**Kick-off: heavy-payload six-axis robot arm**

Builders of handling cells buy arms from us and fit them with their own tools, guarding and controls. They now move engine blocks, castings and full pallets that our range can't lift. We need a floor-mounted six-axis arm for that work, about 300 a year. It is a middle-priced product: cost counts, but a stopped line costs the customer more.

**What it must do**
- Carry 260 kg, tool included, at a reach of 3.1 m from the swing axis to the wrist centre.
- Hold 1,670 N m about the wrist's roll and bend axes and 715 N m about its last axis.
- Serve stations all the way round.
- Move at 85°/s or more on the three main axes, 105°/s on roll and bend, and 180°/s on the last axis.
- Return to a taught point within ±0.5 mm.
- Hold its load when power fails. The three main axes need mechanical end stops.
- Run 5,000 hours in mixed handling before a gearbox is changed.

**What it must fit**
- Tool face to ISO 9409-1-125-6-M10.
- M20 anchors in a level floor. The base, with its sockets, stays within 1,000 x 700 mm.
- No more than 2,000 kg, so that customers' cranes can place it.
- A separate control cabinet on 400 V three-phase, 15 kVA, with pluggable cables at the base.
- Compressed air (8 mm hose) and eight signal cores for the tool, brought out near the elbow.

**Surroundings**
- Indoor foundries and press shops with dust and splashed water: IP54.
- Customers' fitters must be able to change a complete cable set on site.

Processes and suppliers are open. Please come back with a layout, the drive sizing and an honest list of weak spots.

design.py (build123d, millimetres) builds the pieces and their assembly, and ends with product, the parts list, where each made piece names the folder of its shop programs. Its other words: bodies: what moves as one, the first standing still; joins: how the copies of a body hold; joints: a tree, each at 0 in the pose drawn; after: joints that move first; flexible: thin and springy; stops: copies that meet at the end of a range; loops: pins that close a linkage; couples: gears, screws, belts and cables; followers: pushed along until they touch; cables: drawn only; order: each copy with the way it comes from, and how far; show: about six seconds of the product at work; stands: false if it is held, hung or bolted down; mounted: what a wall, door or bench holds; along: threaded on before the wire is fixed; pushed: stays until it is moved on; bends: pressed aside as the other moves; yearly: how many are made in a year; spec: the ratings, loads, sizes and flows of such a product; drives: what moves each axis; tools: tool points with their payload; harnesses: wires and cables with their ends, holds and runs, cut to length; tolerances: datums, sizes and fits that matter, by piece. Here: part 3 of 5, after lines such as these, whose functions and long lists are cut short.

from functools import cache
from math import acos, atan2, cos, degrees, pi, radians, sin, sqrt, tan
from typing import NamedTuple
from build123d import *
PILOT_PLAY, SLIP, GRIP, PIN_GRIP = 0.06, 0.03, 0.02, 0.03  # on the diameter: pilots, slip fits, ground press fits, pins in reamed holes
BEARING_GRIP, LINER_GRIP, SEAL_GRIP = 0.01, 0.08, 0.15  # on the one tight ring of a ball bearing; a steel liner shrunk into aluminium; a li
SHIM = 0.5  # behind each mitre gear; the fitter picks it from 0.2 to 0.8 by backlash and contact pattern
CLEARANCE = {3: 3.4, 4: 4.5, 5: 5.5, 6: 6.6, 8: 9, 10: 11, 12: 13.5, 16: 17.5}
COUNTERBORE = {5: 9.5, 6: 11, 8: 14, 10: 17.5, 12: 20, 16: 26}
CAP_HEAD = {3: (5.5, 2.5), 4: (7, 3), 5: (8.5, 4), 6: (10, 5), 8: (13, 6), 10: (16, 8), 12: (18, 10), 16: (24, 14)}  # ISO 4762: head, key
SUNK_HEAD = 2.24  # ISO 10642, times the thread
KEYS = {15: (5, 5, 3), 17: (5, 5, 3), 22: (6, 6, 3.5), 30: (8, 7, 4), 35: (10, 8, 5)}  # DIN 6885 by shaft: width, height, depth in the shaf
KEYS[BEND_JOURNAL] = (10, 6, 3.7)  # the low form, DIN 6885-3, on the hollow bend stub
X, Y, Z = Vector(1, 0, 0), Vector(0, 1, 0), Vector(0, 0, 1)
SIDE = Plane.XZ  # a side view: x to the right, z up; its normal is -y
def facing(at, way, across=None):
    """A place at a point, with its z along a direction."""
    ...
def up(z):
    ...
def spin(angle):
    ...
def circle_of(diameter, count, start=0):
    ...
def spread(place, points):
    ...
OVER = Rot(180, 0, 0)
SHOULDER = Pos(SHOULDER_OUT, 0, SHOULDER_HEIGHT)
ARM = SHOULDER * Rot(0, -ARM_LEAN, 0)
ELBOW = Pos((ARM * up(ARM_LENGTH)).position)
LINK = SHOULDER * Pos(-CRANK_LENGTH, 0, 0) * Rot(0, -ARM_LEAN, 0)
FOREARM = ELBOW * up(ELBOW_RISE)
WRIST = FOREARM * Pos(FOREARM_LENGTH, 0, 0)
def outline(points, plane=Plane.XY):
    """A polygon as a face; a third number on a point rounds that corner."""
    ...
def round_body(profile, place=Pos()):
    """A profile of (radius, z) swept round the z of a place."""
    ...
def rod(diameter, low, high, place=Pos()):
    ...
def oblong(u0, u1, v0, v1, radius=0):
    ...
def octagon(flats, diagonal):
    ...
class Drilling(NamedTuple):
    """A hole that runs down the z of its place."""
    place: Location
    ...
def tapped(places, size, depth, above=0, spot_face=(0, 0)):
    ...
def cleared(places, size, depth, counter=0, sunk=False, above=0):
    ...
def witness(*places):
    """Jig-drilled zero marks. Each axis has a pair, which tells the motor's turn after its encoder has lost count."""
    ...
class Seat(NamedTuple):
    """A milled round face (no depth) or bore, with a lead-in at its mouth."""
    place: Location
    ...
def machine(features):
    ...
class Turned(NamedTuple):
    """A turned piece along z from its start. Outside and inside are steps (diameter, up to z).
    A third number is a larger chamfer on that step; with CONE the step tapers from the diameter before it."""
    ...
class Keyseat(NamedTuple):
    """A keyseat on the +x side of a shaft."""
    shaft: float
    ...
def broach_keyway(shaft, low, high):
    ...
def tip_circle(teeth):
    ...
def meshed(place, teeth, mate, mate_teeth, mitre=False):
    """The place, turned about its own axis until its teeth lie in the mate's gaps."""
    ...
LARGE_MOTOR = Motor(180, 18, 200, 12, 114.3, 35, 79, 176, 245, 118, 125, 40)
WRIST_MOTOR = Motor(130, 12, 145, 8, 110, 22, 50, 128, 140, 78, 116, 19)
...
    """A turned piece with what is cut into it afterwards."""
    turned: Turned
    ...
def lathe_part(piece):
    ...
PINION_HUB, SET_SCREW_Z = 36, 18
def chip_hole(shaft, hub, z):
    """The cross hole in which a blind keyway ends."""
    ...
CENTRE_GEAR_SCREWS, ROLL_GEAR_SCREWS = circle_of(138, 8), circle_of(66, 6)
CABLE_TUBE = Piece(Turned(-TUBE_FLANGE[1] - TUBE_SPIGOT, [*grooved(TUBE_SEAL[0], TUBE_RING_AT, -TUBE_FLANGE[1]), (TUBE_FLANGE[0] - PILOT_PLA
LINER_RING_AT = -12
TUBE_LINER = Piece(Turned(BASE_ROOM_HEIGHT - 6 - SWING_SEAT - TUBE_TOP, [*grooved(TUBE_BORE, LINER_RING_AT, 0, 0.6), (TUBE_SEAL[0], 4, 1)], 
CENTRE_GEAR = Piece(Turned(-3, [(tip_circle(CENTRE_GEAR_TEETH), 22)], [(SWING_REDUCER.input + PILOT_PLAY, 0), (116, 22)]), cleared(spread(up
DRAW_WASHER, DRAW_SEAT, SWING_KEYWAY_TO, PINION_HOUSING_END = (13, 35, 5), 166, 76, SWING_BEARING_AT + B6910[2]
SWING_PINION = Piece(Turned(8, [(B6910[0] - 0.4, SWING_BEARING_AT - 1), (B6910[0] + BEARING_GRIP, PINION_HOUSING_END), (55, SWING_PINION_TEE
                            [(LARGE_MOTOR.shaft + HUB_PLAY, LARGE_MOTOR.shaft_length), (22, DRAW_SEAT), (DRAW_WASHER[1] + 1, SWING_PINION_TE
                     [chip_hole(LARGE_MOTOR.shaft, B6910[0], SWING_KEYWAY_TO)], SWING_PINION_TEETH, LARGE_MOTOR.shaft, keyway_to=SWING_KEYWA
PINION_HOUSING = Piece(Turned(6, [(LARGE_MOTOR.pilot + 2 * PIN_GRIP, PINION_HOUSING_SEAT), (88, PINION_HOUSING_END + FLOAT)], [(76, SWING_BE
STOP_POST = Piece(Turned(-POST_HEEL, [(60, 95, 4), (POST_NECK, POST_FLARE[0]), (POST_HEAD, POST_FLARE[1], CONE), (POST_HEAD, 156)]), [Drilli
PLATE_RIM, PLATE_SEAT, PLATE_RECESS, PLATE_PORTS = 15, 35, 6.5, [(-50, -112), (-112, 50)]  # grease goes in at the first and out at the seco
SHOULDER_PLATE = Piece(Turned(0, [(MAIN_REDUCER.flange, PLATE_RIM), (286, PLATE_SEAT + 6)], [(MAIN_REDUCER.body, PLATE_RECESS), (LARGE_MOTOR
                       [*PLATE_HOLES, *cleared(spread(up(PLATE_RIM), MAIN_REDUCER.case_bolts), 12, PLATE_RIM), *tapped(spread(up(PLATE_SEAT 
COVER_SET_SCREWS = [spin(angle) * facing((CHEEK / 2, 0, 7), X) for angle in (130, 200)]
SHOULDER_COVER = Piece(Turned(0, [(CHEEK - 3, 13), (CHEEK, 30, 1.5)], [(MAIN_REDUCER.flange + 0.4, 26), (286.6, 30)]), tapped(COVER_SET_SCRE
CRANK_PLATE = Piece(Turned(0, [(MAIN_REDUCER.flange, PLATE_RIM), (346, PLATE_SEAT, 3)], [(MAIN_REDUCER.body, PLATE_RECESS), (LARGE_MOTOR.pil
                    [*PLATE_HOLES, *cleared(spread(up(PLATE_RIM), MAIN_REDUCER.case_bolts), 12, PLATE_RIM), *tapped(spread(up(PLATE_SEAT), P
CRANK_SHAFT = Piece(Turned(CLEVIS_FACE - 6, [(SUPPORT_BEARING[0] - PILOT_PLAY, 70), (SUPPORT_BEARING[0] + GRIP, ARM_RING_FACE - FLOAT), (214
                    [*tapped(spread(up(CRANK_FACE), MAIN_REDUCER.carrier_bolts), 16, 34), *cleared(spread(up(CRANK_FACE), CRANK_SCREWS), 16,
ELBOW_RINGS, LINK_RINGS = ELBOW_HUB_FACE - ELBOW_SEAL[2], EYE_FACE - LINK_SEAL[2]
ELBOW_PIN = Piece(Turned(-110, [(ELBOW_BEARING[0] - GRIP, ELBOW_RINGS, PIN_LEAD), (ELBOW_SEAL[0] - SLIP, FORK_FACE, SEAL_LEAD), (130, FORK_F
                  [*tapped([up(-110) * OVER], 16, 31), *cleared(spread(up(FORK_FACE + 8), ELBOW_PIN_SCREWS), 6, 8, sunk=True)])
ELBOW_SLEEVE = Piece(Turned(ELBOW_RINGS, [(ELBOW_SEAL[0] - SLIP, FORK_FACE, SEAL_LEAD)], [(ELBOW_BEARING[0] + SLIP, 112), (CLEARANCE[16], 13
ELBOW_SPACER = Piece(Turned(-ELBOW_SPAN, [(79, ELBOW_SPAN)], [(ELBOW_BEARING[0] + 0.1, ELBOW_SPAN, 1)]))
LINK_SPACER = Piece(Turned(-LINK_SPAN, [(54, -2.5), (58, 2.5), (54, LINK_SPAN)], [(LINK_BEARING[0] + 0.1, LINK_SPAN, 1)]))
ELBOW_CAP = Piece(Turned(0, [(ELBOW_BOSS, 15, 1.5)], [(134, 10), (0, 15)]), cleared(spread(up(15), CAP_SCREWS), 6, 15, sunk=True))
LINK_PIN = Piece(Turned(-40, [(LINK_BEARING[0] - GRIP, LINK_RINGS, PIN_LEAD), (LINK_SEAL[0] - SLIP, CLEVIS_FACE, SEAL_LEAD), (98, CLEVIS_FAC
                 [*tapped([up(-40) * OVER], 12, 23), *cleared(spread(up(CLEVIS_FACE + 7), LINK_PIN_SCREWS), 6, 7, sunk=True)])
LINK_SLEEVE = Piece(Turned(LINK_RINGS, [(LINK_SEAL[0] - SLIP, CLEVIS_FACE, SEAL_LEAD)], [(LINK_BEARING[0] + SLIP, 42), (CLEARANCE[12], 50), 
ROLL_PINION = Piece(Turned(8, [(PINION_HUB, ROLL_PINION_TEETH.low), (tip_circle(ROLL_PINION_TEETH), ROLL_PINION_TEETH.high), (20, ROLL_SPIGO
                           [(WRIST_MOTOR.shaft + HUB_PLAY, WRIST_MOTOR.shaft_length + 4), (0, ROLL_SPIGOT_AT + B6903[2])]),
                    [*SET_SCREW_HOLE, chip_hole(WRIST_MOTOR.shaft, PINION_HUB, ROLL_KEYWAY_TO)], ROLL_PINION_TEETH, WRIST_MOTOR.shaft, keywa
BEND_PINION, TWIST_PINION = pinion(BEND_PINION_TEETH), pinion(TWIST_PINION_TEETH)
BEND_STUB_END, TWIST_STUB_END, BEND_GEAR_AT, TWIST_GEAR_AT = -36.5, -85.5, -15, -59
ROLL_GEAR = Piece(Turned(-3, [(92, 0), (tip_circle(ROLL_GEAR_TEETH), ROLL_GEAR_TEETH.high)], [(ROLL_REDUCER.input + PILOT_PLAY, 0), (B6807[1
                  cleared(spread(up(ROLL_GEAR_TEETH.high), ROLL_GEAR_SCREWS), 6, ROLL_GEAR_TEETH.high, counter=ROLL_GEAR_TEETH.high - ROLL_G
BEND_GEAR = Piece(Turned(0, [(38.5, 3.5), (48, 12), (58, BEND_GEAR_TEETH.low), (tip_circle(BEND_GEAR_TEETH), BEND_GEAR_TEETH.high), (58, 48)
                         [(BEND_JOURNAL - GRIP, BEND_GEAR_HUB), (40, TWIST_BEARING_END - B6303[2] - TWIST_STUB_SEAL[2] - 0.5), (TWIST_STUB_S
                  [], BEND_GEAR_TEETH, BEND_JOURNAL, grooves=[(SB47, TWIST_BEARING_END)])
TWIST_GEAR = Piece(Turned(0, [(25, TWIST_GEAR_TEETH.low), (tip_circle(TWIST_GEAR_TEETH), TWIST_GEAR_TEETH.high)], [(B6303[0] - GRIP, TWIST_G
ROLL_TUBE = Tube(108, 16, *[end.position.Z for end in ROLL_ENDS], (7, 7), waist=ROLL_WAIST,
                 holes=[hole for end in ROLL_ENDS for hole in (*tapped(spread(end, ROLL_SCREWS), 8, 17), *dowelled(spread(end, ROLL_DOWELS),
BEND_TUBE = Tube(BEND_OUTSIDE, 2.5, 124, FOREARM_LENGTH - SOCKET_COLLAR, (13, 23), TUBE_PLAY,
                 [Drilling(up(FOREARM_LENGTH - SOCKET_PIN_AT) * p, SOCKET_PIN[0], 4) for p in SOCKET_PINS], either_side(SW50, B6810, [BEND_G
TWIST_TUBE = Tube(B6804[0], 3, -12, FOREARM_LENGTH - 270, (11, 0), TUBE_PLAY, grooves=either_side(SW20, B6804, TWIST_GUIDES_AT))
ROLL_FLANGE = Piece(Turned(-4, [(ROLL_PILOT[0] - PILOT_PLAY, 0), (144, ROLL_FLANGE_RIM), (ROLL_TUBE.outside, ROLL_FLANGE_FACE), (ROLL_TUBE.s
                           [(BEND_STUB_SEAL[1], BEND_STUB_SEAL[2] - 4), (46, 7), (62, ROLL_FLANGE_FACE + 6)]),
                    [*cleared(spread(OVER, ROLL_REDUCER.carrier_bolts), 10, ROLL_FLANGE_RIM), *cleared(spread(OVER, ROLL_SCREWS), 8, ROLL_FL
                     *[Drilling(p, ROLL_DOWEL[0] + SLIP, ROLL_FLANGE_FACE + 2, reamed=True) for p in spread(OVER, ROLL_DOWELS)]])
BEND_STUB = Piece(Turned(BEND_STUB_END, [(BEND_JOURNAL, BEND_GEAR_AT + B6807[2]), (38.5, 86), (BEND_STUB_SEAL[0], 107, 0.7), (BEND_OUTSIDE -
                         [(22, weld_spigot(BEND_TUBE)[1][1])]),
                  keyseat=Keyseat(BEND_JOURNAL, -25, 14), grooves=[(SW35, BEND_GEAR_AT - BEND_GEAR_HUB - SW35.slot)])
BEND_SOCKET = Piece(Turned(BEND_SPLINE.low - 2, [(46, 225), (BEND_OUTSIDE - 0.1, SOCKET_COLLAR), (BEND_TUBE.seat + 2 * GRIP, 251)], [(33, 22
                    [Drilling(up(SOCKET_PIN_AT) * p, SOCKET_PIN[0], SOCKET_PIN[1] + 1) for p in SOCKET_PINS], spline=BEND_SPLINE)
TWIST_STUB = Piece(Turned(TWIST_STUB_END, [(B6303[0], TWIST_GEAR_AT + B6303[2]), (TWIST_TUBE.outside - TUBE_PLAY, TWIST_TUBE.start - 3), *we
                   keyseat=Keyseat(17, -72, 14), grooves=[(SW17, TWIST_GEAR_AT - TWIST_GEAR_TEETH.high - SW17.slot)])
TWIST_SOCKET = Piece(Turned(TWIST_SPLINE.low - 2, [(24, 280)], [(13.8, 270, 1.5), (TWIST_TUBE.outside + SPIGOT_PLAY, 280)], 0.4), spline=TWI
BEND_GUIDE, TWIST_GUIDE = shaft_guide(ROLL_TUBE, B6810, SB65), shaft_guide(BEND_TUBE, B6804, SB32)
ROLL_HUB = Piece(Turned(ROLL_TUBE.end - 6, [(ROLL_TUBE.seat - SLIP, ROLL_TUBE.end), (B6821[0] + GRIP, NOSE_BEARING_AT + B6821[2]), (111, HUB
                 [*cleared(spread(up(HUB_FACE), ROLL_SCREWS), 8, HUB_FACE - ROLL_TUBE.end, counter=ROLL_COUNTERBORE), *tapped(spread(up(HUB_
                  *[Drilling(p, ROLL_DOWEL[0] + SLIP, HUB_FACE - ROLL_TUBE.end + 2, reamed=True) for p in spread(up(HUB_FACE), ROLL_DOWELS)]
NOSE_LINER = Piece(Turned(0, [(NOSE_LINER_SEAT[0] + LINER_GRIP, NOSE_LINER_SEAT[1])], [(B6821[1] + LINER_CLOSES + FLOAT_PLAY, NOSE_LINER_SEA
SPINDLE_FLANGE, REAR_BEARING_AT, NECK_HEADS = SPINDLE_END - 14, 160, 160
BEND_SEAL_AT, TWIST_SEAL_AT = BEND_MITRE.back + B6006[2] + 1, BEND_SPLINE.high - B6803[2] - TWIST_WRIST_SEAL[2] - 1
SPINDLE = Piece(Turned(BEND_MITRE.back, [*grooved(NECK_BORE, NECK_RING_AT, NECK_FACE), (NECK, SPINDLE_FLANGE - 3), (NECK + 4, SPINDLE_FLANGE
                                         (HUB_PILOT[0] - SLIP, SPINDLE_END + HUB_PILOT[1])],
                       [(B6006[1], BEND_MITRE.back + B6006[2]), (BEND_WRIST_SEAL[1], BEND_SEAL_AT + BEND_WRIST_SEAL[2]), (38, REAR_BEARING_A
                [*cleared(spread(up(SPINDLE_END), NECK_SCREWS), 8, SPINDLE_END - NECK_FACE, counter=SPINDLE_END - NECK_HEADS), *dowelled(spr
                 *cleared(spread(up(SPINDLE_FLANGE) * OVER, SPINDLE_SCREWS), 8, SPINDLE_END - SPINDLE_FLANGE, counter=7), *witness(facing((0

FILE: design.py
BEND_PINION_SHAFT = Piece(Turned(43, [(B6806[0] + BEARING_GRIP, BEND_SEAL_AT + BEND_WRIST_SEAL[2] + 2), (29, REAR_BEARING_AT - 1), (B6806[0] + BEARING_GRIP, REAR_BEARING_AT + B6806[2]), (34, 174), (32, BEND_SPLINE.low), (tip_circle(BEND_SPLINE), BEND_SPLINE.high, 1.5)],
                                 [(22, 44), (18, TWIST_SEAL_AT), (TWIST_WRIST_SEAL[1], BEND_SPLINE.high - B6803[2]), (B6803[1] - BEARING_GRIP, BEND_SPLINE.high)], 0.3), [], BEND_SPLINE, keyseat=Keyseat(30, 57, 16))
TWIST_PINION_SHAFT = Piece(Turned(17, [(TWIST_MITRE.bore + BEARING_GRIP, TWIST_MITRE.back), (B6903[0] + BEARING_GRIP, 44), (B6803[0] - BEARING_GRIP, BEND_SPLINE.high + 2, 1), (12.4, TWIST_SPLINE.low), (tip_circle(TWIST_SPLINE) - 0.2, TWIST_SPLINE.high, 1.5)], edge=0.3),
                           [], TWIST_SPLINE, keyseat=Keyseat(15, 26, 14))
CARTRIDGE_FACE = LEG_FACE - 1
CROSS_SHAFT = Piece(Turned(17, [(B6002[0] + BEARING_GRIP, CARTRIDGE_FACE), (19.5, CROSS_GEAR_TEETH.low), (tip_circle(CROSS_GEAR_TEETH), CROSS_GEAR_TEETH.high)]), [], CROSS_GEAR_TEETH, keyseat=Keyseat(15, 26, 14))
GEAR_CARTRIDGE = Piece(Turned(TWIST_MITRE.back, [(CARTRIDGE_PILOT - SLIP, TRUNNION_FACE), (CARTRIDGE, CARTRIDGE_FACE)], [(B6002[1], TWIST_MITRE.back + B6002[2]), (27, CARTRIDGE_FACE - B6002[2]), (B6002[1], CARTRIDGE_FACE)]),
                       cleared(spread(up(CARTRIDGE_FACE), CARTRIDGE_SCREWS), 5, CARTRIDGE_FACE - TRUNNION_FACE, counter=11.5))
IDLER_PIN = Piece(Turned(LEG_FACE - 19, [(B6200[0] + BEARING_GRIP, LEG_FACE), (15, 109), (B6200[0] + BEARING_GRIP, 118)]))
IDLER = Piece(Turned(IDLER_TEETH.low, [(tip_circle(IDLER_TEETH), IDLER_TEETH.high)], [(26, 109), (B6200[1] - BEARING_GRIP, IDLER_TEETH.high)]), [], IDLER_TEETH)
BEND_COVER_RIM, BEND_NIPPLE = 12, Pos(0, 40, 20)
BEND_COVER = Piece(Turned(0, [(BEND_REDUCER.flange, BEND_COVER_RIM), (174, 20, 5)], [(BEND_REDUCER.body, 7), (0, 20)], 1), [*cleared(spread(up(BEND_COVER_RIM), BEND_REDUCER.case_bolts), 8, BEND_COVER_RIM), *tapped([BEND_NIPPLE], 8, 16)])
# ISO 9409-1-125-6-M10: 160 outside, pilot 80 H7, six M10 on 125, pin 10 H7
TOOL_FLANGE = Piece(Turned(0, [(160, 15)], [(80, 15)], 1), [*cleared(spread(up(15), TWIST_REDUCER.carrier_bolts), 8, 15, counter=9), *tapped(spread(up(15), circle_of(125, 6, 30)), 10, 19), Drilling(Pos(62.5, 0, 15), 10, 18, reamed=True),
                                                              *witness(facing((80, 0, 6), X))])


def make_cable_tube():
    return lathe_part(CABLE_TUBE)


def make_tube_liner():
    return lathe_part(TUBE_LINER)


def make_centre_gear():
    return lathe_part(CENTRE_GEAR)


def make_swing_pinion():
    return lathe_part(SWING_PINION)


def make_pinion_housing():
    return lathe_part(PINION_HOUSING)


def make_stop_post():
    return lathe_part(STOP_POST)


def make_shoulder_plate():
    return lathe_part(SHOULDER_PLATE)


def make_shoulder_cover():
    return lathe_part(SHOULDER_COVER)


def make_crank_plate():
    return lathe_part(CRANK_PLATE)


def make_crank_shaft():
    return lathe_part(CRANK_SHAFT)


def make_elbow_pin():
    return lathe_part(ELBOW_PIN)


def make_elbow_sleeve():
    return lathe_part(ELBOW_SLEEVE)


def make_elbow_spacer():
    return lathe_part(ELBOW_SPACER)


def make_link_spacer():
    return lathe_part(LINK_SPACER)


def make_elbow_cap():
    return lathe_part(ELBOW_CAP)


def make_link_pin():
    return lathe_part(LINK_PIN)


def make_link_sleeve():
    return lathe_part(LINK_SLEEVE)


def make_roll_pinion():
    return lathe_part(ROLL_PINION)


def make_bend_pinion():
    return lathe_part(BEND_PINION)


def make_twist_pinion():
    return lathe_part(TWIST_PINION)


def make_roll_gear():
    return lathe_part(ROLL_GEAR)


def make_bend_gear():
    return lathe_part(BEND_GEAR)


def make_twist_gear():
    return lathe_part(TWIST_GEAR)


def make_roll_flange():
    return lathe_part(ROLL_FLANGE)


def make_roll_hub():
    return lathe_part(ROLL_HUB)


def make_nose_liner():
    return lathe_part(NOSE_LINER)


def make_bend_stub():
    return lathe_part(BEND_STUB)


def make_bend_socket():
    return lathe_part(BEND_SOCKET)


def make_twist_stub():
    return lathe_part(TWIST_STUB)


def make_twist_socket():
    return lathe_part(TWIST_SOCKET)


def make_bend_guide():
    return lathe_part(BEND_GUIDE)


def make_twist_guide():
    return lathe_part(TWIST_GUIDE)


def make_spindle():
    return lathe_part(SPINDLE)


def make_bend_pinion_shaft():
    return lathe_part(BEND_PINION_SHAFT)


def make_twist_pinion_shaft():
    return lathe_part(TWIST_PINION_SHAFT)


def make_cross_shaft():
    return lathe_part(CROSS_SHAFT)


def make_gear_cartridge():
    return lathe_part(GEAR_CARTRIDGE)


def make_idler_pin():
    return lathe_part(IDLER_PIN)


def make_idler():
    return lathe_part(IDLER)


def make_bend_cover():
    return lathe_part(BEND_COVER)


def make_tool_flange():
    return lathe_part(TOOL_FLANGE)


def mitre_gear(mitre):
    with BuildPart() as gear:
        revolve(outline([*mitre.contour(), *mitre.contour(True)[:0:-1]], SIDE), Axis.Z)
        gap = Solid.make_loft([mitre.gap(k).outer_wire() for k in (0.6, 1.1)], ruled=True)
        add([spin((k + 0.5) * 360 / mitre.count) * gap for k in range(mitre.count)], mode=Mode.SUBTRACT)
        broach_keyway(mitre.bore, mitre.keyway_from, mitre.back)
        if mitre.keyway_from:
            machine([chip_hole(mitre.bore, mitre.hub, mitre.keyway_from)])
    return gear.part


def make_bend_mitre():
    return mitre_gear(BEND_MITRE)


def make_twist_mitre():
    return mitre_gear(TWIST_MITRE)


def shaft_tube(tube):
    with BuildPart() as part:
        with BuildSketch(Plane.XY.offset(tube.start)):
            Circle((tube.outside - tube.play) / 2)
            Circle(tube.bore / 2, mode=Mode.SUBTRACT)
        extrude(amount=tube.end - tube.start)
        for z, way, depth in tube.mouths():
            revolve(outline([(0, z), *tube.lead_in(z, way), (tube.seat / 2, z + way * depth), (0, z + way * depth)], SIDE), Axis.Z, mode=Mode.SUBTRACT)
        if tube.waist:
            revolve(tube.waist_cut(), Axis.Z, mode=Mode.SUBTRACT)
        cut_grooves(tube.grooves)
        if tube.holes:
            machine(tube.holes)
    return part.part


def make_roll_tube():
    return shaft_tube(ROLL_TUBE)


def make_bend_tube():
    return shaft_tube(BEND_TUBE)


def make_twist_tube():
    return shaft_tube(TWIST_TUBE)


# ================================================================ milled and laser-cut pieces
COVER_DEPTH, COVER_POCKET_DEPTH, COVER_CHAMFER = COVER_FACE - LEG_FACE, 18, 3
COVER_POCKETS = [((0, 0), 34), ((0, -CROSS_DROP), 34), (IDLER_AT, 37)]
COVER_HOLES = cleared(spread(up(COVER_DEPTH), COVER_SCREWS), 5, COVER_DEPTH, counter=7)


def make_wrist_cover():
    with BuildPart() as cover:
        extrude(outline(COVER), COVER_DEPTH, dir=Z)
        chamfer(cover.edges().group_by(Axis.Z)[-1], COVER_CHAMFER)
        with BuildSketch():
            for centre, radius in COVER_POCKETS:
                with Locations(centre):
                    Circle(radius)
        extrude(amount=COVER_POCKET_DEPTH, mode=Mode.SUBTRACT)
        machine(COVER_HOLES)
    return cover.part


WRIST_GASKET_SHEET, WRIST_GASKET_WINDOW = 1, oblong(-32, 32, -CROSS_DROP - 32, 32, 30)


def make_wrist_gasket():
    with BuildPart() as gasket:
        with BuildSketch():
            add(outline(COVER[::-1]))
            add(outline(WRIST_GASKET_WINDOW), mode=Mode.SUBTRACT)
            with Locations(*COVER_SCREWS):
                Circle(CLEARANCE[5] / 2, mode=Mode.SUBTRACT)
        extrude(amount=WRIST_GASKET_SHEET, dir=Z)
    return gasket.part


DOG_HOLES = [Drilling(p, DOG_DOWEL[0] + SLIP, DOG_SHEET + 2, reamed=True) for p in spread(up(DOG_SHEET), DOG_DOWELS)]


def make_stop_dog():
    with BuildPart() as dog:
        extrude(outline(DOG), DOG_SHEET, dir=Z)
        with Locations(*DOG_SCREWS):
            Hole(CLEARANCE[12] / 2)
        machine(DOG_HOLES)
    return dog.part


HOLDER, HOLDER_SHEET = (294, 238), 6.35
HOLDER_HOLES = cleared(spread(up(HOLDER_SHEET), HOLDER_SCREWS), 6, HOLDER_SHEET, sunk=True)


def make_bearing_holder():
    with BuildPart() as holder:
        with BuildSketch():
            Circle(HOLDER[0] / 2)
            Circle(HOLDER[1] / 2, mode=Mode.SUBTRACT)
        extrude(amount=HOLDER_SHEET)
        machine(HOLDER_HOLES)
    return holder.part


# half a ring, which spreads the load of the forearm's screws on its aluminium collar
COLLAR_PLATE, COLLAR_SHEET = (ROLL_REDUCER.flange, 204), 4.76
COLLAR_HOLES = cleared(spread(up(COLLAR_SHEET), [at for at in ROLL_REDUCER.case_bolts if at[0] > 0]), 8, COLLAR_SHEET)


def make_collar_plate():
    with BuildPart() as plate:
        with BuildSketch():
            Circle(COLLAR_PLATE[0] / 2)
            Circle(COLLAR_PLATE[1] / 2, mode=Mode.SUBTRACT)
            split(bisect_by=Plane.YZ.offset(0.5))
        extrude(amount=COLLAR_SHEET)
        machine(COLLAR_HOLES)
    return plate.part


# a steel ring under the heads of the screws that clamp the bend reducer through its aluminium cover
PRESSURE_RING = (BEND_REDUCER.flange, 174.6)
PRESSURE_RING_HOLES = cleared(spread(up(COLLAR_SHEET), BEND_REDUCER.case_bolts), 8, COLLAR_SHEET)


def make_pressure_ring():
    with BuildPart() as ring:
        with BuildSketch():
            Circle(PRESSURE_RING[0] / 2)
            Circle(PRESSURE_RING[1] / 2, mode=Mode.SUBTRACT)
        extrude(amount=COLLAR_SHEET)
        machine(PRESSURE_RING_HOLES)
    return ring.part


# an angle on the elbow housing with the outlets for the tool
BRACKET_ANGLE, BRACKET_SPAN = (60, 40, 5), (-56, 14)
BRACKET = Pos(OUTLET_SEAT.position) * spin(90)
OUTLETS = [facing((40, 0, z), -Y) for z in (-4, -38)]  # air, signals
BRACKET_HOLES = [*tapped(OUTLETS, 20, BRACKET_ANGLE[2] + 3.5), *cleared([facing((0, -u, v), -X) for u, v in OUTLET_SCREWS], 5, BRACKET_ANGLE[2])]


def make_outlet_bracket():
    long, short, wall = BRACKET_ANGLE
    with BuildPart() as bracket:
        extrude(outline([(0, 0), (long, 0), (long, wall), (wall, wall), (wall, short), (0, short)], Plane.XY.offset(BRACKET_SPAN[0])), BRACKET_SPAN[1] - BRACKET_SPAN[0], dir=Z)
        machine(BRACKET_HOLES)
    return bracket.part


class Socket(NamedTuple):
    """A heavy-duty bulkhead housing of series B on the panel: the lengths of its cut-out and between its screws."""
    at: tuple
    cutout: float
    span: float

    @property
    def screws(self):
        return [(u * self.span / 2, v) for u in (-1, 1) for v in (-16, 16)]


# the connector panel, seen from behind
POWER_SOCKET, SIGNAL_SOCKET, SOCKET_WIDTH = Socket((44, -26), 112, 130), Socket((-72, -26), 52, 70), 35  # sizes 24 B and 6 B
PANEL_INLETS, PANEL_EARTH = [(103, 30), (78, 13)], (103, 51)  # the tool's air and signals; the bonding screw, masked from paint
BATTERY_AT, BATTERY_CUTOUT, BATTERY_SCREWS = (159, 0), (72, 72), [(0, -47), (0, 47)]
BOARD_AT, BOARD_SIZE, BOARD_SCREWS, STANDOFF = (-152, 0), (76, 100, 1.6), [(u, v) for u in (-33, 33) for v in (-45, 45)], (4.2, 12)
PANEL_TAPS = [(socket.at[0] + u, socket.at[1] + v) for socket in (POWER_SOCKET, SIGNAL_SOCKET) for u, v in socket.screws] + [(BATTERY_AT[0] + u, BATTERY_AT[1] + v) for u, v in BATTERY_SCREWS]
PANEL_HOLES = [*tapped(spread(up(PANEL_SHEET), PANEL_TAPS), 4, 7), *[Drilling(p, STANDOFF[0], 6) for p in spread(Pos(*BOARD_AT, PANEL_SHEET), BOARD_SCREWS)],
               *tapped(spread(up(PANEL_SHEET), PANEL_INLETS), 20, 8.5), *tapped([Pos(*PANEL_EARTH, PANEL_SHEET)], 6, 7)]


def make_connector_panel():
    with BuildPart() as panel:
        with BuildSketch():
            RectangleRounded(*PANEL_SIZE, PANEL_CORNERS[0])
            with Locations(*PANEL_SCREWS):
                Circle(CLEARANCE[6] / 2, mode=Mode.SUBTRACT)
            for socket in (POWER_SOCKET, SIGNAL_SOCKET):
                with Locations(socket.at):
                    RectangleRounded(socket.cutout, SOCKET_WIDTH, 2, mode=Mode.SUBTRACT)
            with Locations(BATTERY_AT):
                RectangleRounded(*BATTERY_CUTOUT, 2, mode=Mode.SUBTRACT)
        extrude(amount=PANEL_SHEET)
        machine(PANEL_HOLES)
    return panel.part


def make_panel_gasket():
    with BuildPart() as gasket:
        with BuildSketch():
            RectangleRounded(*PANEL_SIZE, PANEL_CORNERS[0])
            RectangleRounded(*PANEL_WINDOW, PANEL_CORNERS[1], mode=Mode.SUBTRACT)
            with Locations(*PANEL_SCREWS):
                Circle(CLEARANCE[6] / 2, mode=Mode.SUBTRACT)
        extrude(amount=GASKET_SHEET)
    return gasket.part


def make_encoder_board():
    with BuildPart() as board:
        with BuildSketch():
            Rectangle(*BOARD_SIZE[:2])
            with Locations(*BOARD_SCREWS):
                Circle(1.6, mode=Mode.SUBTRACT)
        extrude(amount=BOARD_SIZE[2])
    return board.part


# ================================================================ bought parts
@cache
def make_cap_screw(size, length):
    head, key = CAP_HEAD[size]
    with BuildPart() as screw:
        revolve(outline([(0, -length), (size / 2 - 0.5, -length), (size / 2, 0.5 - length), (size / 2, 0), (head / 2, 0), (head / 2, size), (0, size)], SIDE), Axis.Z)
        with BuildSketch(Plane.XY.offset(size)):
            RegularPolygon(key / 2, 6, major_radius=False)
        extrude(amount=-0.55 * size, mode=Mode.SUBTRACT)
    return screw.part


@cache
def make_sunk_screw(size, length):
    head = SUNK_HEAD * size / 2
    with BuildPart() as screw:
        revolve(outline([(0, -length), (size / 2, -length), (size / 2, size / 2 - head), (head, 0), (0, 0)], SIDE), Axis.Z)
        with BuildSketch():
            RegularPolygon(size / 3, 6, major_radius=False)
        extrude(amount=-0.44 * size, mode=Mode.SUBTRACT)
    return screw.part


@cache
def make_set_screw(size, length):
    with BuildPart() as screw:
        Cylinder(size / 2, length, align=(Align.CENTER, Align.CENTER, Align.MAX))
        with BuildSketch():
            RegularPolygon(size / 4, 6, major_radius=False)
        extrude(amount=-0.45 * min(size, length), mode=Mode.SUBTRACT)
    return screw.part


@cache
def make_ring(bore, outside, width):
    return lathe_part(Piece(Turned(0, [(outside, width)], [(bore, width)], 0.2)))


def raceway(bore, outside, width, play=0):
    """The track between the ribs of an inner ring."""
    rib, floor = (bore / 2 + share * (outside - bore) + play for share in (0.16, 0.11))
    return [(rib, 0.25 * width + play), (floor, 0.25 * width + play), (floor, 0.75 * width - play), (rib, 0.75 * width - play)]


@cache
def make_inner_ring(bore, outside, width):
    track = raceway(bore, outside, width)
    with BuildPart() as ring:
        revolve(outline([(bore / 2 + 0.4, 0), (track[0][0], 0), *track, (track[0][0], width), (bore / 2 + 0.4, width), (bore / 2, width - 0.4), (bore / 2, 0.4)], SIDE), Axis.Z)
    return ring.part


@cache
def make_outer_ring(bore, outside, width):
    """With the cage and its balls or rollers."""
    track, land = raceway(bore, outside, width, 0.02), outside / 2 - 0.16 * (outside - bore)
    with BuildPart() as ring:
        rim = [(land, 0.4), (land, 0), (outside / 2 - 0.4, 0), (outside / 2, 0.4)]
        revolve(outline([(track[0][0], 0.4), *rim, *[(r, width - z) for r, z in rim[::-1]], (track[0][0], width - 0.4), *track[::-1]], SIDE), Axis.Z)
    return ring.part


@cache
def make_lip_seal(bore, outside, width):
    r, rim, lip = bore / 2, (outside + SEAL_GRIP) / 2, min(1, (outside - bore) / 14)
    with BuildPart() as seal:
        revolve(outline([(rim - 0.5, 0), (rim, 0.5), (rim, width), (r + lip, width), (r - 0.1, 2), (r + lip, 0.5), (r + 3 * lip, 0.5), (r + 3 * lip, width - 2), (rim - 2 * lip, width - 2), (rim - 2 * lip, 0)], SIDE), Axis.Z)
    return seal.part


def make_sealing_cap(outside, width):
    return lathe_part(Piece(Turned(0, [(outside + SEAL_GRIP, width)], [(0, 2), (outside - 4, width)])))

O_RINGS = {
    "Large": (LARGE_MOTOR.o_ring, O_RING_CORD), "Small": (WRIST_MOTOR.o_ring, O_RING_CORD),
    **{name: (r.body - 2 * CASE_CORD, CASE_CORD) for name, r in (("Swing", SWING_REDUCER), ("Main", MAIN_REDUCER), ("Roll", ROLL_REDUCER), ("Bend", BEND_REDUCER), ("Twist", TWIST_REDUCER))},
    **{name: (bore - 2 * SPIGOT_CORD, SPIGOT_CORD) for name, bore in (("Tube", TUBE_SEAL[0]), ("Liner", TUBE_BORE), ("Neck", NECK_BORE), ("Bend guide", ROLL_TUBE.bore), ("Twist guide", BEND_TUBE.bore))},
}


@cache
def make_o_ring(bore, cord):
    with BuildPart() as ring:
        Torus((bore + cord) / 2, cord / 2)
    return ring.part


SNAP_RINGS = {"Twist gear": SW17, "Twist tube": SW20, "Bend gear": SW35, "Bend tube": SW50, "Twist guide": SB32, "Twist bearing": SB47, "Bend guide": SB65}


@cache
def make_snap_ring(ring):
    with BuildPart() as part:
        revolve(ring.section(0.05, ring.thickness), Axis.Z, 340 if ring.inside else 352)
    return part.part


SHIMS = {"Bend": (BEND_MITRE.bore, 42), "Twist": (TWIST_MITRE.bore, 21)}


@cache
def make_shim(bore, outside):
    with BuildPart() as shim:
        with BuildSketch():
            Circle(outside / 2)
            Circle(bore / 2 + 0.05, mode=Mode.SUBTRACT)
        extrude(amount=SHIM)
    return shim.part


@cache
def make_key(seat):
    with BuildPart() as key:
        with BuildSketch():
            SlotOverall(seat.length, KEYS[seat.shaft][0])
        extrude(amount=KEYS[seat.shaft][1])
    return key.part


def make_grease_nipple():  # DIN 71412 A
    with BuildPart() as nipple:
        revolve(outline([(0, -6), (4, -6), (4, 0), (2.5, 5), (2.5, 7), (3.3, 8), (2, 11), (0, 11)], SIDE), Axis.Z)
        with BuildSketch():
            RegularPolygon(5.5, 6, major_radius=False)
        extrude(amount=4)
    return nipple.part


@cache
def make_grease_plug():
    return make_set_screw(8, 8)


@cache
def make_dowel(diameter, length):
    """In the middle of m6, with a threaded hole for the puller."""
    return lathe_part(Piece(Turned(0, [(diameter + BEARING_GRIP, length, 1)], [(0.45 * diameter, diameter), (0, length)])))


@cache
def make_clamp(size):
    """Both halves, closed."""
    with BuildPart() as clamp:
        extrude(outline(oblong(-CLAMP_WIDTH / 2, CLAMP_WIDTH / 2, -size.length / 2, size.length / 2, 8)), size.height, dir=Z)
        add([rod(bore, -CLAMP_WIDTH, CLAMP_WIDTH, facing((0, y, size.height / 2), X)) for bore, y in size.bores], mode=Mode.SUBTRACT)
        with Locations((0, -size.span / 2), (0, size.span / 2)):
            Hole(CLEARANCE[6] / 2)
    return clamp.part


def make_gland():
    return lathe_part(Piece(Turned(-24, [(GLAND_HOLE + 0.6, 0, 1), (GLAND_COLLAR, 4)]), [Drilling(Pos(x, 0, 4), bore, 29) for bore, x in GLAND_BORES]))


def make_cable_entry():
    """With its gasket and split inserts; the sleeves are potted where these grip them."""
    with BuildPart() as entry:
        with BuildSketch():
            RectangleRounded(*ENTRY_FRAME[:2], 5)
            with Locations(*ENTRY_SCREWS):
                Circle(CLEARANCE[5] / 2, mode=Mode.SUBTRACT)
            for bore, y in ENTRY_BORES:
                with Locations((y, 0)):
                    Circle(bore / 2, mode=Mode.SUBTRACT)
        extrude(amount=ENTRY_FRAME[2])
    return entry.part


def make_hand_hole_cap():
    return lathe_part(Piece(Turned(-3, [(HAND_HOLE_SIZE + 20, 0, 1), (HAND_HOLE_SIZE + 0.7, 12, 1)], [(0, 0), (HAND_HOLE_SIZE - 6, 12)])))


BULKHEAD_TAIL = 16


@cache
def make_bulkhead(nose, bore):
    with BuildPart() as bulkhead:
        revolve(Turned(-BULKHEAD_TAIL, [(20, 1), (nose, 18)]).section(), Axis.Z)
        with BuildSketch():
            RegularPolygon(12, 6, major_radius=False)
        extrude(amount=5)
        if bore:
            Hole(bore / 2)
    return bulkhead.part


@cache
def make_buffer(diameter, height, stud):
    return lathe_part(Piece(Turned(-16, [(stud, 0), (diameter, height, 3)])))


def make_stop_pad():
    return lathe_part(Piece(Turned(-8, [(8, 0), (30, 20, 1)])))


@cache
def make_motor_flange(motor):
    with BuildPart() as flange:
        with BuildSketch():
            RectangleRounded(motor.flange, motor.flange, 7)
            with Locations(*motor.bolts):
                Circle(CLEARANCE[motor.bolt] / 2, mode=Mode.SUBTRACT)
        extrude(amount=-motor.flange_depth)
        revolve(Turned(-1, [(motor.pilot - SLIP, 5)]).section(), Axis.Z)
        Hole(motor.shaft / 2 + 0.04)
        with BuildSketch():
            Circle(motor.o_ring / 2 + O_RING_GROOVE[0])
            Circle(motor.o_ring / 2, mode=Mode.SUBTRACT)
        extrude(amount=-O_RING_GROOVE[1], mode=Mode.SUBTRACT)
    return flange.part


def motor_socket(motor, kind):
    """The mouth of a motor's socket."""
    return spin(45) * facing((motor.flats / 2 + SOCKET_HEIGHT, -(motor.socket + CAP_HEAD[motor.bolt][0]) / 2 - 0.8, SOCKET_Z[kind]), X, Z)


@cache
def make_motor_stator(motor):
    with BuildPart() as stator:
        extrude(outline(octagon(motor.flats, motor.flats), Plane.XY.offset(-motor.length)), motor.length - motor.flange_depth, dir=Z)
        for kind, diameter in zip(SOCKET_Z, (motor.socket, ENCODER_SOCKET)):
            add(rod(diameter, -SOCKET_HEIGHT - 15, 0, motor_socket(motor, kind)))
        add(rod(motor.rotor + 2, -motor.length, 0), mode=Mode.SUBTRACT)
        add(rod(motor.rotor + 24, -motor.length, 36 - motor.length), mode=Mode.SUBTRACT)
        if motor is LARGE_MOTOR:  # the seam of its end shield
            with BuildSketch(Plane.XY.offset(70 - motor.length)):
                Circle(motor.flats)
                RegularPolygon(motor.flats / 2 - 0.8, 8, major_radius=False, rotation=22.5, mode=Mode.SUBTRACT)
            extrude(amount=1.2, mode=Mode.SUBTRACT)
    return stator.part


@cache
def make_motor_rotor(motor):
    with BuildPart() as rotor:
        revolve(Turned(1 - motor.length, [(motor.shaft, 44 - motor.length), (motor.rotor, -motor.flange_depth - 8), (motor.shaft + 10, -motor.flange_depth - 0.1), (motor.shaft, motor.shaft_length)]).section(), Axis.Z)
        add(Keyseat(motor.shaft, motor.shaft_length / 2 + 2, motor.shaft_length - 16).solid())
        if motor is LARGE_MOTOR:
            add(rod(SHAFT_THREAD[0], motor.shaft_length - SHAFT_THREAD[1], motor.shaft_length), mode=Mode.SUBTRACT)
    return rotor.part


@cache
def make_motor_brake(motor):
    return lathe_part(Piece(Turned(-motor.length, [(motor.rotor + 24, 36 - motor.length), (motor.shaft + 20, 43.9 - motor.length)], [(motor.shaft + 0.08, 43.9 - motor.length)])))


@cache
def make_motor_encoder(motor):
    cap = 0.5 * motor.flats
    with BuildPart() as encoder:
        extrude(outline(octagon(motor.flats, motor.flats), Plane.XY.offset(-motor.length)), 8, dir=-Z)
        extrude(outline(octagon(cap + 10, cap + 30), Plane.XY.offset(-motor.length)), 14, dir=-Z)
        extrude(outline(octagon(cap, cap), Plane.XY.offset(-motor.length)), 0.21 * motor.flats, dir=-Z)
        chamfer(encoder.edges().group_by(Axis.Z)[0], 2)
        add([rod(7, -17 - motor.length, -motor.length, Pos(*at)) for at in circle_of(cap + 16, 4, 45)])  # heads of the cap's screws
    return encoder.part


def make_terminal_cover():
    with BuildPart() as cover:
        extrude(outline(oblong(-27, 27, -22, 22, 5)), 17, dir=Z)
    return cover.part


def race(reducer, radius, play):
    """The step in the middle of a reducer at which its main bearings locate case, carrier and input."""
    a, b = 0.35 * reducer.length + play, 0.6 * reducer.length - play
    return [(radius, a), (radius - 3, a), (radius - 3, b), (radius, b)]


def case_ring_seat(r):
    return up(r.flange_to + CASE_GROOVE_AT)


def make_reducer_case(r):
    body, bore = (r.body - PILOT_PLAY) / 2, r.carrier / 2 + 0.02
    with BuildPart() as case:
        outside = Turned(r.case_from, [(2 * body, r.flange_from), (r.flange, r.flange_to), (2 * body, r.length)], edge=1).contour()
        revolve(outline([*outside[::-1], (bore, r.case_from), *race(r, bore, 0.05), (bore, r.length)], SIDE), Axis.Z)
        add(round_body(oblong(r.body / 2 - CASE_GROOVE[1], r.body / 2, -CASE_GROOVE[0] / 2, CASE_GROOVE[0] / 2), case_ring_seat(r)), mode=Mode.SUBTRACT)
        if r.shield:
            add(rod(r.carrier + 2, r.length - r.shield + 0.5, r.length))
            add([rod(COUNTERBORE[r.carrier_bolt], r.length - r.shield, r.length, Pos(*at)) for at in r.carrier_bolts], mode=Mode.SUBTRACT)
            add(rod(ANVIL_BORE, r.length - r.shield, r.length), mode=Mode.SUBTRACT)
        if r is SWING_REDUCER:
            add([rod(r.case_bolt, r.flange_from + 4, r.flange_to, Pos(*at)) for at in r.case_bolts], mode=Mode.SUBTRACT)
        else:
            machine(cleared(spread(up(r.flange_from) * OVER, r.case_bolts), r.case_bolt, r.flange_to - r.flange_from, counter=7 * (r is TWIST_REDUCER)))
    return case.part


CARRIER_THREAD = 19


def make_reducer_carrier(r, bore_from=0):
    rim, bore = (r.carrier - PILOT_PLAY) / 2, r.input / 2 + 0.08
    with BuildPart() as carrier:
        revolve(outline([(0, 0), (rim - 1, 0), (rim, 1), *race(r, rim, 0), (rim, r.length - r.shield), (0, r.length - r.shield)], SIDE), Axis.Z)
        revolve(outline([(0, bore_from), (bore, bore_from), *race(r, bore, 0.05), (bore, r.length), (0, r.length)], SIDE), Axis.Z, mode=Mode.SUBTRACT)
        if r.head_seat:
            machine(cleared(spread(up(r.length), r.carrier_bolts), r.carrier_bolt, r.length, counter=r.length - r.head_seat))
        else:
            add([rod(r.carrier_bolt, 0, CARRIER_THREAD, Pos(*at)) for at in r.carrier_bolts], mode=Mode.SUBTRACT)
        if r is ROLL_REDUCER:
            add(rod(ROLL_PILOT[0], 0, bore_from), mode=Mode.SUBTRACT)
        if r is TWIST_REDUCER:
            revolve(Turned(TWIST_PILOT_END, [(80 - SLIP, 1)]).section(), Axis.Z)  # pilot for the tool flange
            add(rod(ANVIL_BORE, TWIST_PILOT_END, bore_from), mode=Mode.SUBTRACT)
            machine([Seat(up(TWIST_PILOT_END) * OVER, *SEALING_CAP)])
    return carrier.part


SWING_INPUT_END, ROLL_INPUT_END, TWIST_INPUT_END, INPUT_THREAD = 136, 105, TWIST_FACE - CROSS_DROP - TWIST_MITRE.back, 15
BEND_INPUT_KEY, TWIST_INPUT_KEY = Keyseat(BEND_MITRE.bore, -9, 16), Keyseat(TWIST_MITRE.bore, TWIST_INPUT_END + 10, 14)


def make_reducer_input(r, low, high, bore=0, screws=(), size=0):
    with BuildPart() as shaft:
        revolve(outline([(bore / 2, low), (r.input / 2, low), *race(r, r.input / 2, 0), (r.input / 2, high - 0.6), (r.input / 2 - 0.6, high), (bore / 2, high)], SIDE), Axis.Z)
        if screws:
            add([rod(size, high - INPUT_THREAD, high, Pos(*at)) for at in screws], mode=Mode.SUBTRACT)
        if r is MAIN_REDUCER:
            broach_keyway(LARGE_MOTOR.shaft, low, high)
        if r is BEND_REDUCER:
            add(rod(BEND_MITRE.bore + BEARING_GRIP, low - 23, low))
            machine([BEND_INPUT_KEY])
        if r is TWIST_REDUCER:
            add(rod(TWIST_MITRE.bore + BEARING_GRIP, high, high + 19))
            machine([TWIST_INPUT_KEY])
    return shaft.part


def make_panel_socket(size):
    half = size.cutout / 2
    with BuildPart() as socket:
        with BuildSketch():
            RectangleRounded(size.span + 10, 43, 4)
            with Locations(*size.screws):
                Circle(CLEARANCE[4] / 2, mode=Mode.SUBTRACT)
        extrude(amount=4)
        extrude(outline(oblong(-half - 4, half + 4, -21.5, 21.5, 5)), 29, dir=Z)
        extrude(outline(oblong(-half, half, -17, 17, 3), Plane.XY.offset(17)), 12, dir=Z, mode=Mode.SUBTRACT)
        extrude(outline(oblong(1 - half, half - 1, -17, 17, 3)), 12, dir=-Z)
    return socket.part


CELL, CELLS_AT = (33, 61), [(u, v) for u in (-16.8, 16.8) for v in (-16.8, 16.8)]  # IEC R20


def make_battery_holder():
    with BuildPart() as holder:
        with BuildSketch():
            RectangleRounded(80, 108, 6)
            with Locations(*BATTERY_SCREWS):
                Circle(CLEARANCE[4] / 2, mode=Mode.SUBTRACT)
        extrude(amount=4)
        extrude(outline(oblong(-35.5, 35.5, -35.5, 35.5, 6), Plane.XY.offset(-40)), 64, dir=Z)
        add([rod(CELL[0] + 0.2, 24 - CELL[1], 24, Pos(*at)) for at in CELLS_AT], mode=Mode.SUBTRACT)
        add(rod(4, 12, 24), mode=Mode.SUBTRACT)
    return holder.part


def make_battery_lid():
    with BuildPart() as lid:
        extrude(outline(oblong(-35.5, 35.5, -35.5, 35.5, 6)), 4, dir=Z)
        Hole(CLEARANCE[4] / 2)
    return lid.part


# ================================================================ where things stand; each gear is turned into mesh with the one before it
SWING = up(SWING_SEAT)
SWING_INPUT = SWING * up(SWING_INPUT_END)
SWING_MOTOR = SWING_MOTOR_PAD * OVER * spin(-90)
SWING_ROTOR = meshed(SWING_MOTOR, SWING_PINION_TEETH, SWING_INPUT, CENTRE_GEAR_TEETH)
MAIN_DRIVES = [SHOULDER * facing((0, SHOULDER_FACE, 0), -Y), SHOULDER * facing((0, CRANK_FACE, 0), Y)]
MOTOR_PLATES = [drive * up(MAIN_REDUCER.flange_to) for drive in MAIN_DRIVES]
COVER_RING = NEAR_CHEEK * up(0.5)
LARGE_MOTORS = [SWING_MOTOR, *[plate * up(PLATE_SEAT) * OVER * spin(turn) for plate, turn in zip(MOTOR_PLATES, (90, 180))]]
LINK_PIVOTS = [SHOULDER * Pos(CRANK_PIN), FOREARM * Pos(TAIL_PIN)]
LINK_SIDES = [pivot * side for pivot in LINK_PIVOTS for side in (FAR, NEAR)]
ELBOW_SIDES = [ELBOW * FAR, ELBOW * NEAR]

AHEAD = FOREARM * ALONG_X
ROLL = FOREARM * BACK * up(-ROLL_FACE)
ROLL_INPUT = ROLL * up(ROLL_INPUT_END)
BEND_WHEEL, TWIST_WHEEL = FOREARM * BACK * up(-BEND_GEAR_AT), FOREARM * BACK * up(-TWIST_GEAR_AT)
WRIST_MOTORS = [FOREARM * seat * spin(turn) for seat, turn in zip(WRIST_MOTOR_SEATS, (-90, 0, -90))]
WRIST_ROTORS = [meshed(motor, own, wheel, other) for motor, own, wheel, other in zip(
    WRIST_MOTORS, (ROLL_PINION_TEETH, BEND_PINION_TEETH, TWIST_PINION_TEETH), (ROLL_INPUT, BEND_WHEEL, TWIST_WHEEL), (ROLL_GEAR_TEETH, BEND_GEAR_TEETH, TWIST_GEAR_TEETH))]

SPINDLE_AT = WRIST * BACK
BEND = WRIST * FAR * up(BEND_FACE)
BEND_INPUT = meshed(WRIST * FAR, BEND_MITRE, SPINDLE_AT, BEND_MITRE, mitre=True)
CARTRIDGES = [WRIST * NEAR, WRIST * LOWER_CROSS]
UPPER_SHAFT = meshed(CARTRIDGES[0], TWIST_MITRE, SPINDLE_AT, TWIST_MITRE, mitre=True)
IDLER_AXLE = WRIST * NEAR * Pos(*IDLER_AT)
IDLER_WHEEL = meshed(IDLER_AXLE, IDLER_TEETH, UPPER_SHAFT, CROSS_GEAR_TEETH)
LOWER_SHAFT = meshed(CARTRIDGES[1], CROSS_GEAR_TEETH, IDLER_WHEEL, IDLER_TEETH)
TWIST_INPUT = meshed(WRIST * up(-CROSS_DROP) * DOWN, TWIST_MITRE, LOWER_SHAFT, TWIST_MITRE, mitre=True)
SIDE_COVER = WRIST * NEAR * up(LEG_FACE + SQUEEZED * WRIST_GASKET_SHEET)
TWIST = WRIST * up(-TWIST_FACE)
FLANGE = WRIST * DOWN * up(TWIST_FACE)
TWIST_INPUT_SHAFT = TWIST_INPUT * up(TWIST_FACE - CROSS_DROP) * OVER
STUB_KEY, MITRE_KEYS = AHEAD * BEND_STUB.keyseat.place, [SPINDLE_AT * BEND_PINION_SHAFT.keyseat.place, BEND_INPUT * up(BEND_FACE) * BEND_INPUT_KEY.place]
SMALL_KEYS = [AHEAD * TWIST_STUB.keyseat.place, *[shaft * CROSS_SHAFT.keyseat.place for shaft in (SPINDLE_AT, UPPER_SHAFT, LOWER_SHAFT)], TWIST_INPUT_SHAFT * TWIST_INPUT_KEY.place]
BEND_MITRES, TWIST_MITRES = (SPINDLE_AT, BEND_INPUT), (SPINDLE_AT, UPPER_SHAFT, LOWER_SHAFT, TWIST_INPUT)
NIPPLES, PLUGS = zip(TURRET_PORTS, spread(MOTOR_PLATES[0] * up(PLATE_SEAT + 6), PLATE_PORTS), spread(MOTOR_PLATES[1] * up(PLATE_SEAT), PLATE_PORTS),
                     [FOREARM * port for port in HOUSING_PORTS], [BEND * up(BEND_REDUCER.flange_to) * BEND_NIPPLE, WRIST * HEAD_PLUG])
ARM_CLAMPS = [POST_CLAMP, ARM * FOOT_CLAMP, ARM * HEAD_CLAMP, FOREARM * HOUSING_CLAMP]
PIVOT_NIPPLES = [*[LINK * port * up(0.75) for port in LINK_PORTS], FOREARM * HUB_PORT * up(1)]
LARGE_BUFFERS = [*TURRET_BUFFER_SEATS, *[ARM * seat for seat in ARM_BUFFER_SEATS]]
PANEL_FACE = PANEL * up(SQUEEZED * GASKET_SHEET + PANEL_SHEET)
BOARD = PANEL_FACE * Pos(*BOARD_AT, -STANDOFF[1]) * OVER * spin(180)
EARTHS = [*BASE_EARTHS, PANEL_FACE * Pos(*PANEL_EARTH, -PANEL_SHEET) * OVER]
AIR_PORTS, TOOL_SOCKETS = zip(spread(PANEL_FACE, PANEL_INLETS), [FOREARM * BRACKET * outlet for outlet in OUTLETS])

if __name__ == "__main__":
    cap, sunk, inner, outer, seal = make_cap_screw, make_sunk_screw, make_inner_ring, make_outer_ring, make_lip_seal
    main_case, main_carrier, main_input = make_reducer_case(MAIN_REDUCER), make_reducer_carrier(MAIN_REDUCER, 28), make_reducer_input(MAIN_REDUCER, 30, 161, LARGE_MOTOR.shaft + SLIP)
    link_pin, link_sleeve, elbow_cap, cartridge, cross_shaft = make_link_pin(), make_link_sleeve(), make_elbow_cap(), make_gear_cartridge(), make_cross_shaft()
    bend_mitre, twist_mitre, set_screw, nipple = make_bend_mitre(), make_twist_mitre(), make_set_screw(6, 6), make_grease_nipple()
    terminal_cover, collar_plate, link_spacer, gland, twist_guide = make_terminal_cover(), make_collar_plate(), make_link_spacer(), make_gland(), make_twist_guide()
    cross_bearings = [c * up(z) for c in CARTRIDGES for z in (TWIST_MITRE.back, CARTRIDGE_FACE - B6002[2])]
    assembly = Compound(children=[
        Pos() * make_base(),  # Base-1
        Pos(POST_PIVOT) * make_stop_post(),  # Stop post-1
        STOP_PAD_SEAT * make_stop_pad(),  # Stop pad-1
        facing((BOX_BACK + 1, 0, POST_PIVOT[2]), X) * make_dowel(*STOP_PIN),  # Stop pin-1
        PANEL * make_panel_gasket(),  # Panel gasket-1
        PANEL * up(SQUEEZED * GASKET_SHEET) * make_connector_panel(),  # Connector panel-1
        *[p * cap(6, 16) for p in spread(PANEL_FACE, PANEL_SCREWS)],  # Panel screw
        PANEL_FACE * Pos(*POWER_SOCKET.at) * make_panel_socket(POWER_SOCKET),  # Power socket-1
        PANEL_FACE * Pos(*SIGNAL_SOCKET.at) * make_panel_socket(SIGNAL_SOCKET),  # Signal socket-1
        *[p * make_bulkhead(16, 6) for p in AIR_PORTS],  # Air bulkhead
        *[p * make_bulkhead(12, 0) for p in TOOL_SOCKETS],  # Tool socket
        PANEL_FACE * Pos(*BATTERY_AT) * make_battery_holder(),  # Battery holder-1
        *[p * make_ring(0, *CELL) for p in spread(PANEL_FACE * Pos(*BATTERY_AT, 24 - CELL[1]), CELLS_AT)],  # Backup cell
        PANEL_FACE * Pos(*BATTERY_AT, 24) * make_battery_lid(),  # Battery lid-1
        *[p * cap(4, 10) for p in [*spread(PANEL_FACE * up(4), PANEL_TAPS), PANEL_FACE * Pos(*BATTERY_AT, 28)]],  # Socket screw
        *[p * make_ring(3, *STANDOFF) for p in spread(BOARD * up(-STANDOFF[1]), BOARD_SCREWS)],  # Standoff
        BOARD * make_encoder_board(),  # Encoder board-1
        *[p * cap(3, 6) for p in spread(BOARD * up(BOARD_SIZE[2]), BOARD_SCREWS)],  # Board screw
        SWING * make_cable_tube(),  # Cable tube-1
        SWING * up(TUBE_RING_AT) * make_o_ring(*O_RINGS["Tube"]),  # Tube O-ring-1
        *[p * sunk(6, 20) for p in spread(SWING, TUBE_SCREWS)],  # Tube screw
        SWING * up(TUBE_TOP) * make_tube_liner(),  # Tube liner-1
        SWING * up(TUBE_TOP + LINER_RING_AT) * make_o_ring(*O_RINGS["Liner"]),  # Liner O-ring-1
        SWING * make_reducer_case(SWING_REDUCER),  # Swing reducer case-1
        SWING * case_ring_seat(SWING_REDUCER) * make_o_ring(*O_RINGS["Swing"]),  # Swing O-ring-1
        SWING * make_reducer_carrier(SWING_REDUCER),  # Swing reducer carrier-1
        SWING * make_reducer_input(SWING_REDUCER, 10, SWING_INPUT_END, 116, CENTRE_GEAR_SCREWS, 8),  # Swing reducer input-1
        *[p * cap(16, 140) for p in spread(SWING * up(SWING_REDUCER.head_seat), SWING_REDUCER.carrier_bolts)],  # Swing carrier screw
        SWING_INPUT * make_centre_gear(),  # Centre gear-1
        *[p * cap(8, 25) for p in spread(SWING_INPUT * up(13), CENTRE_GEAR_SCREWS)],  # Centre gear screw
        Pos() * make_turret(),  # Turret-1
        *[p * cap(16, 75) for p in spread(up(TURRET_FLOOR - 4), SWING_BOLTS)],  # Turret screw
        up(TURRET_HUMP - TUBE_SEAL[2]) * seal(*TUBE_SEAL),  # Tube seal-1
        up(TURRET_SEAT - DOG_SHEET) * make_stop_dog(),  # Stop dog-1
        *[p * make_dowel(*DOG_DOWEL) for p in spread(up(TURRET_SEAT - DOG_SHEET), DOG_DOWELS)],  # Dog dowel
        *[p * cap(12, 35) for p in spread(up(TURRET_SEAT - DOG_SHEET) * OVER, DOG_SCREWS)],  # Dog screw with thread lock
        *[seat * make_buffer(*BUFFER) for seat in BUFFER_SEATS],  # Buffer
        *[seat * make_buffer(*LARGE_BUFFER) for seat in LARGE_BUFFERS],  # Large buffer
        HAND_HOLE * make_hand_hole_cap(),  # Hand hole cap-1
        *[p * nipple for p in (*NIPPLES, *PIVOT_NIPPLES)],  # Grease nipple
        *[p * make_grease_plug() for p in PLUGS],  # Grease plug
        DRAIN * make_set_screw(24, 12),  # Drain plug-1
        *[m * make_motor_flange(LARGE_MOTOR) for m in LARGE_MOTORS],  # Large motor flange
        *[m * make_motor_stator(LARGE_MOTOR) for m in LARGE_MOTORS],  # Large motor stator
        *[m * make_motor_rotor(LARGE_MOTOR) for m in (SWING_ROTOR, *LARGE_MOTORS[1:])],  # Large motor rotor
        *[m * make_motor_brake(LARGE_MOTOR) for m in LARGE_MOTORS],  # Large motor brake
        *[m * make_motor_encoder(LARGE_MOTOR) for m in LARGE_MOTORS],  # Large motor encoder
        *[m * up(-O_RING_GROOVE[1] / 2) * make_o_ring(*O_RINGS["Large"]) for m in LARGE_MOTORS],  # Large O-ring
        *[p * cap(12, 35) for m in LARGE_MOTORS for p in spread(m * OVER * up(LARGE_MOTOR.flange_depth), LARGE_MOTOR.bolts)],  # Large motor screw

        SWING_ROTOR * make_swing_pinion(),  # Swing pinion-1
        SWING_MOTOR * make_pinion_housing(),  # Pinion housing-1
        SWING_MOTOR * up(SWING_BEARING_AT) * inner(*B6910),  # Swing pinion bearing inner-1
        SWING_MOTOR * up(SWING_BEARING_AT) * outer(*B6910),  # Swing pinion bearing outer-1
        SWING_MOTOR * up(DRAW_SEAT) * make_ring(*DRAW_WASHER),  # Draw washer-1
        SWING_MOTOR * up(DRAW_SEAT + DRAW_WASHER[2]) * cap(12, 110),  # Draw screw-1
        *[r * facing((0, WRIST_MOTOR.shaft / 2 + 6, SET_SCREW_Z), Y) * set_screw for r in WRIST_ROTORS],  # Pinion set screw
        MAIN_DRIVES[0] * main_case,  # Shoulder reducer case-1
        MAIN_DRIVES[0] * main_carrier,  # Shoulder reducer carrier-1
        MAIN_DRIVES[0] * spin(-90) * main_input,  # Shoulder reducer input-1
        MAIN_DRIVES[1] * main_case,  # Crank reducer case-1
        MAIN_DRIVES[1] * main_carrier,  # Crank reducer carrier-1
        MAIN_DRIVES[1] * spin(180) * main_input,  # Crank reducer input-1
        *[d * case_ring_seat(MAIN_REDUCER) * make_o_ring(*O_RINGS["Main"]) for d in MAIN_DRIVES],  # Main O-ring
        *[p * cap(16, 140) for d in MAIN_DRIVES for p in spread(d * up(MAIN_REDUCER.head_seat), MAIN_REDUCER.carrier_bolts)],  # Main carrier screw
        MOTOR_PLATES[0] * make_shoulder_plate(),  # Shoulder plate-1
        COVER_RING * make_shoulder_cover(),  # Shoulder cover-1
        *[COVER_RING * p * make_set_screw(6, 20) for p in COVER_SET_SCREWS],  # Cover set screw
        MOTOR_PLATES[1] * make_crank_plate(),  # Crank plate-1
        *[p * cap(12, 55) for plate in MOTOR_PLATES for p in spread(plate * up(PLATE_RIM), MAIN_REDUCER.case_bolts)],  # Plate screw
        ARM * make_lower_arm(),  # Lower arm-1
        ARM * ARM_RING_SEAT * up(-SUPPORT_BEARING[2] - FLOAT) * inner(*SUPPORT_BEARING),  # Support bearing inner-1
        ARM * ARM_RING_SEAT * up(-SUPPORT_BEARING[2] - FLOAT) * outer(*SUPPORT_BEARING),  # Support bearing outer-1
        ARM * ARM_RING_SEAT * make_bearing_holder(),  # Bearing holder-1
        *[p * sunk(6, 20) for p in spread(ARM * ARM_RING_SEAT * up(HOLDER_SHEET), HOLDER_SCREWS)],  # Holder screw
        SHOULDER * make_crank(),  # Crank-1
        SHOULDER * FAR * make_crank_shaft(),  # Crank shaft-1
        *[p * cap(16, 75) for p in spread(SHOULDER * FAR * up(CRANK_FACE - 28), CRANK_SCREWS)],  # Crank screw
        LINK * make_link(),  # Link-1
        *[s * up(LINK_RINGS - LINK_BEARING[2]) * inner(*LINK_BEARING) for s in LINK_SIDES],  # Link bearing inner
        *[s * up(LINK_RINGS - LINK_BEARING[2]) * outer(*LINK_BEARING) for s in LINK_SIDES],  # Link bearing outer
        *[s * up(EYE_FACE) * OVER * seal(*LINK_SEAL) for s in LINK_SIDES],  # Link seal
        *[p * FAR * link_spacer for p in LINK_PIVOTS],  # Link spacer
        *[p * FAR * link_pin for p in LINK_PIVOTS],  # Link pin
        *[p * NEAR * link_sleeve for p in LINK_PIVOTS],  # Link sleeve
        *[p * NEAR * up(50) * cap(12, 30) for p in LINK_PIVOTS],  # Link end screw
        *[p * sunk(6, 20) for pivot in LINK_PIVOTS for p in spread(pivot * FAR * up(CLEVIS_FACE + 7), LINK_PIN_SCREWS)],  # Link pin screw
        FOREARM * make_elbow_housing(),  # Elbow housing-1
        *[s * up(ELBOW_RINGS - ELBOW_BEARING[2]) * inner(*ELBOW_BEARING) for s in ELBOW_SIDES],  # Elbow bearing inner
        *[s * up(ELBOW_RINGS - ELBOW_BEARING[2]) * outer(*ELBOW_BEARING) for s in ELBOW_SIDES],  # Elbow bearing outer
        *[s * up(ELBOW_HUB_FACE) * OVER * seal(*ELBOW_SEAL) for s in ELBOW_SIDES],  # Elbow seal
        ELBOW * FAR * make_elbow_spacer(),  # Elbow spacer-1
        ARM * ARM_HEAD * make_elbow_pin(),  # Elbow pin-1
        ELBOW * NEAR * make_elbow_sleeve(),  # Elbow sleeve-1
        ELBOW * NEAR * up(132) * cap(16, 50),  # Elbow end screw-1
        *[p * sunk(6, 20) for p in spread(ARM * FORK_FACES[0] * up(8), ELBOW_PIN_SCREWS)],  # Elbow pin screw
        *[ARM * face * elbow_cap for face in FORK_FACES],  # Elbow cap
        *[p * sunk(6, 25) for face in FORK_FACES for p in spread(ARM * face * up(15), CAP_SCREWS)],  # Cap screw
        *[m * make_motor_flange(WRIST_MOTOR) for m in WRIST_MOTORS],  # Wrist motor flange
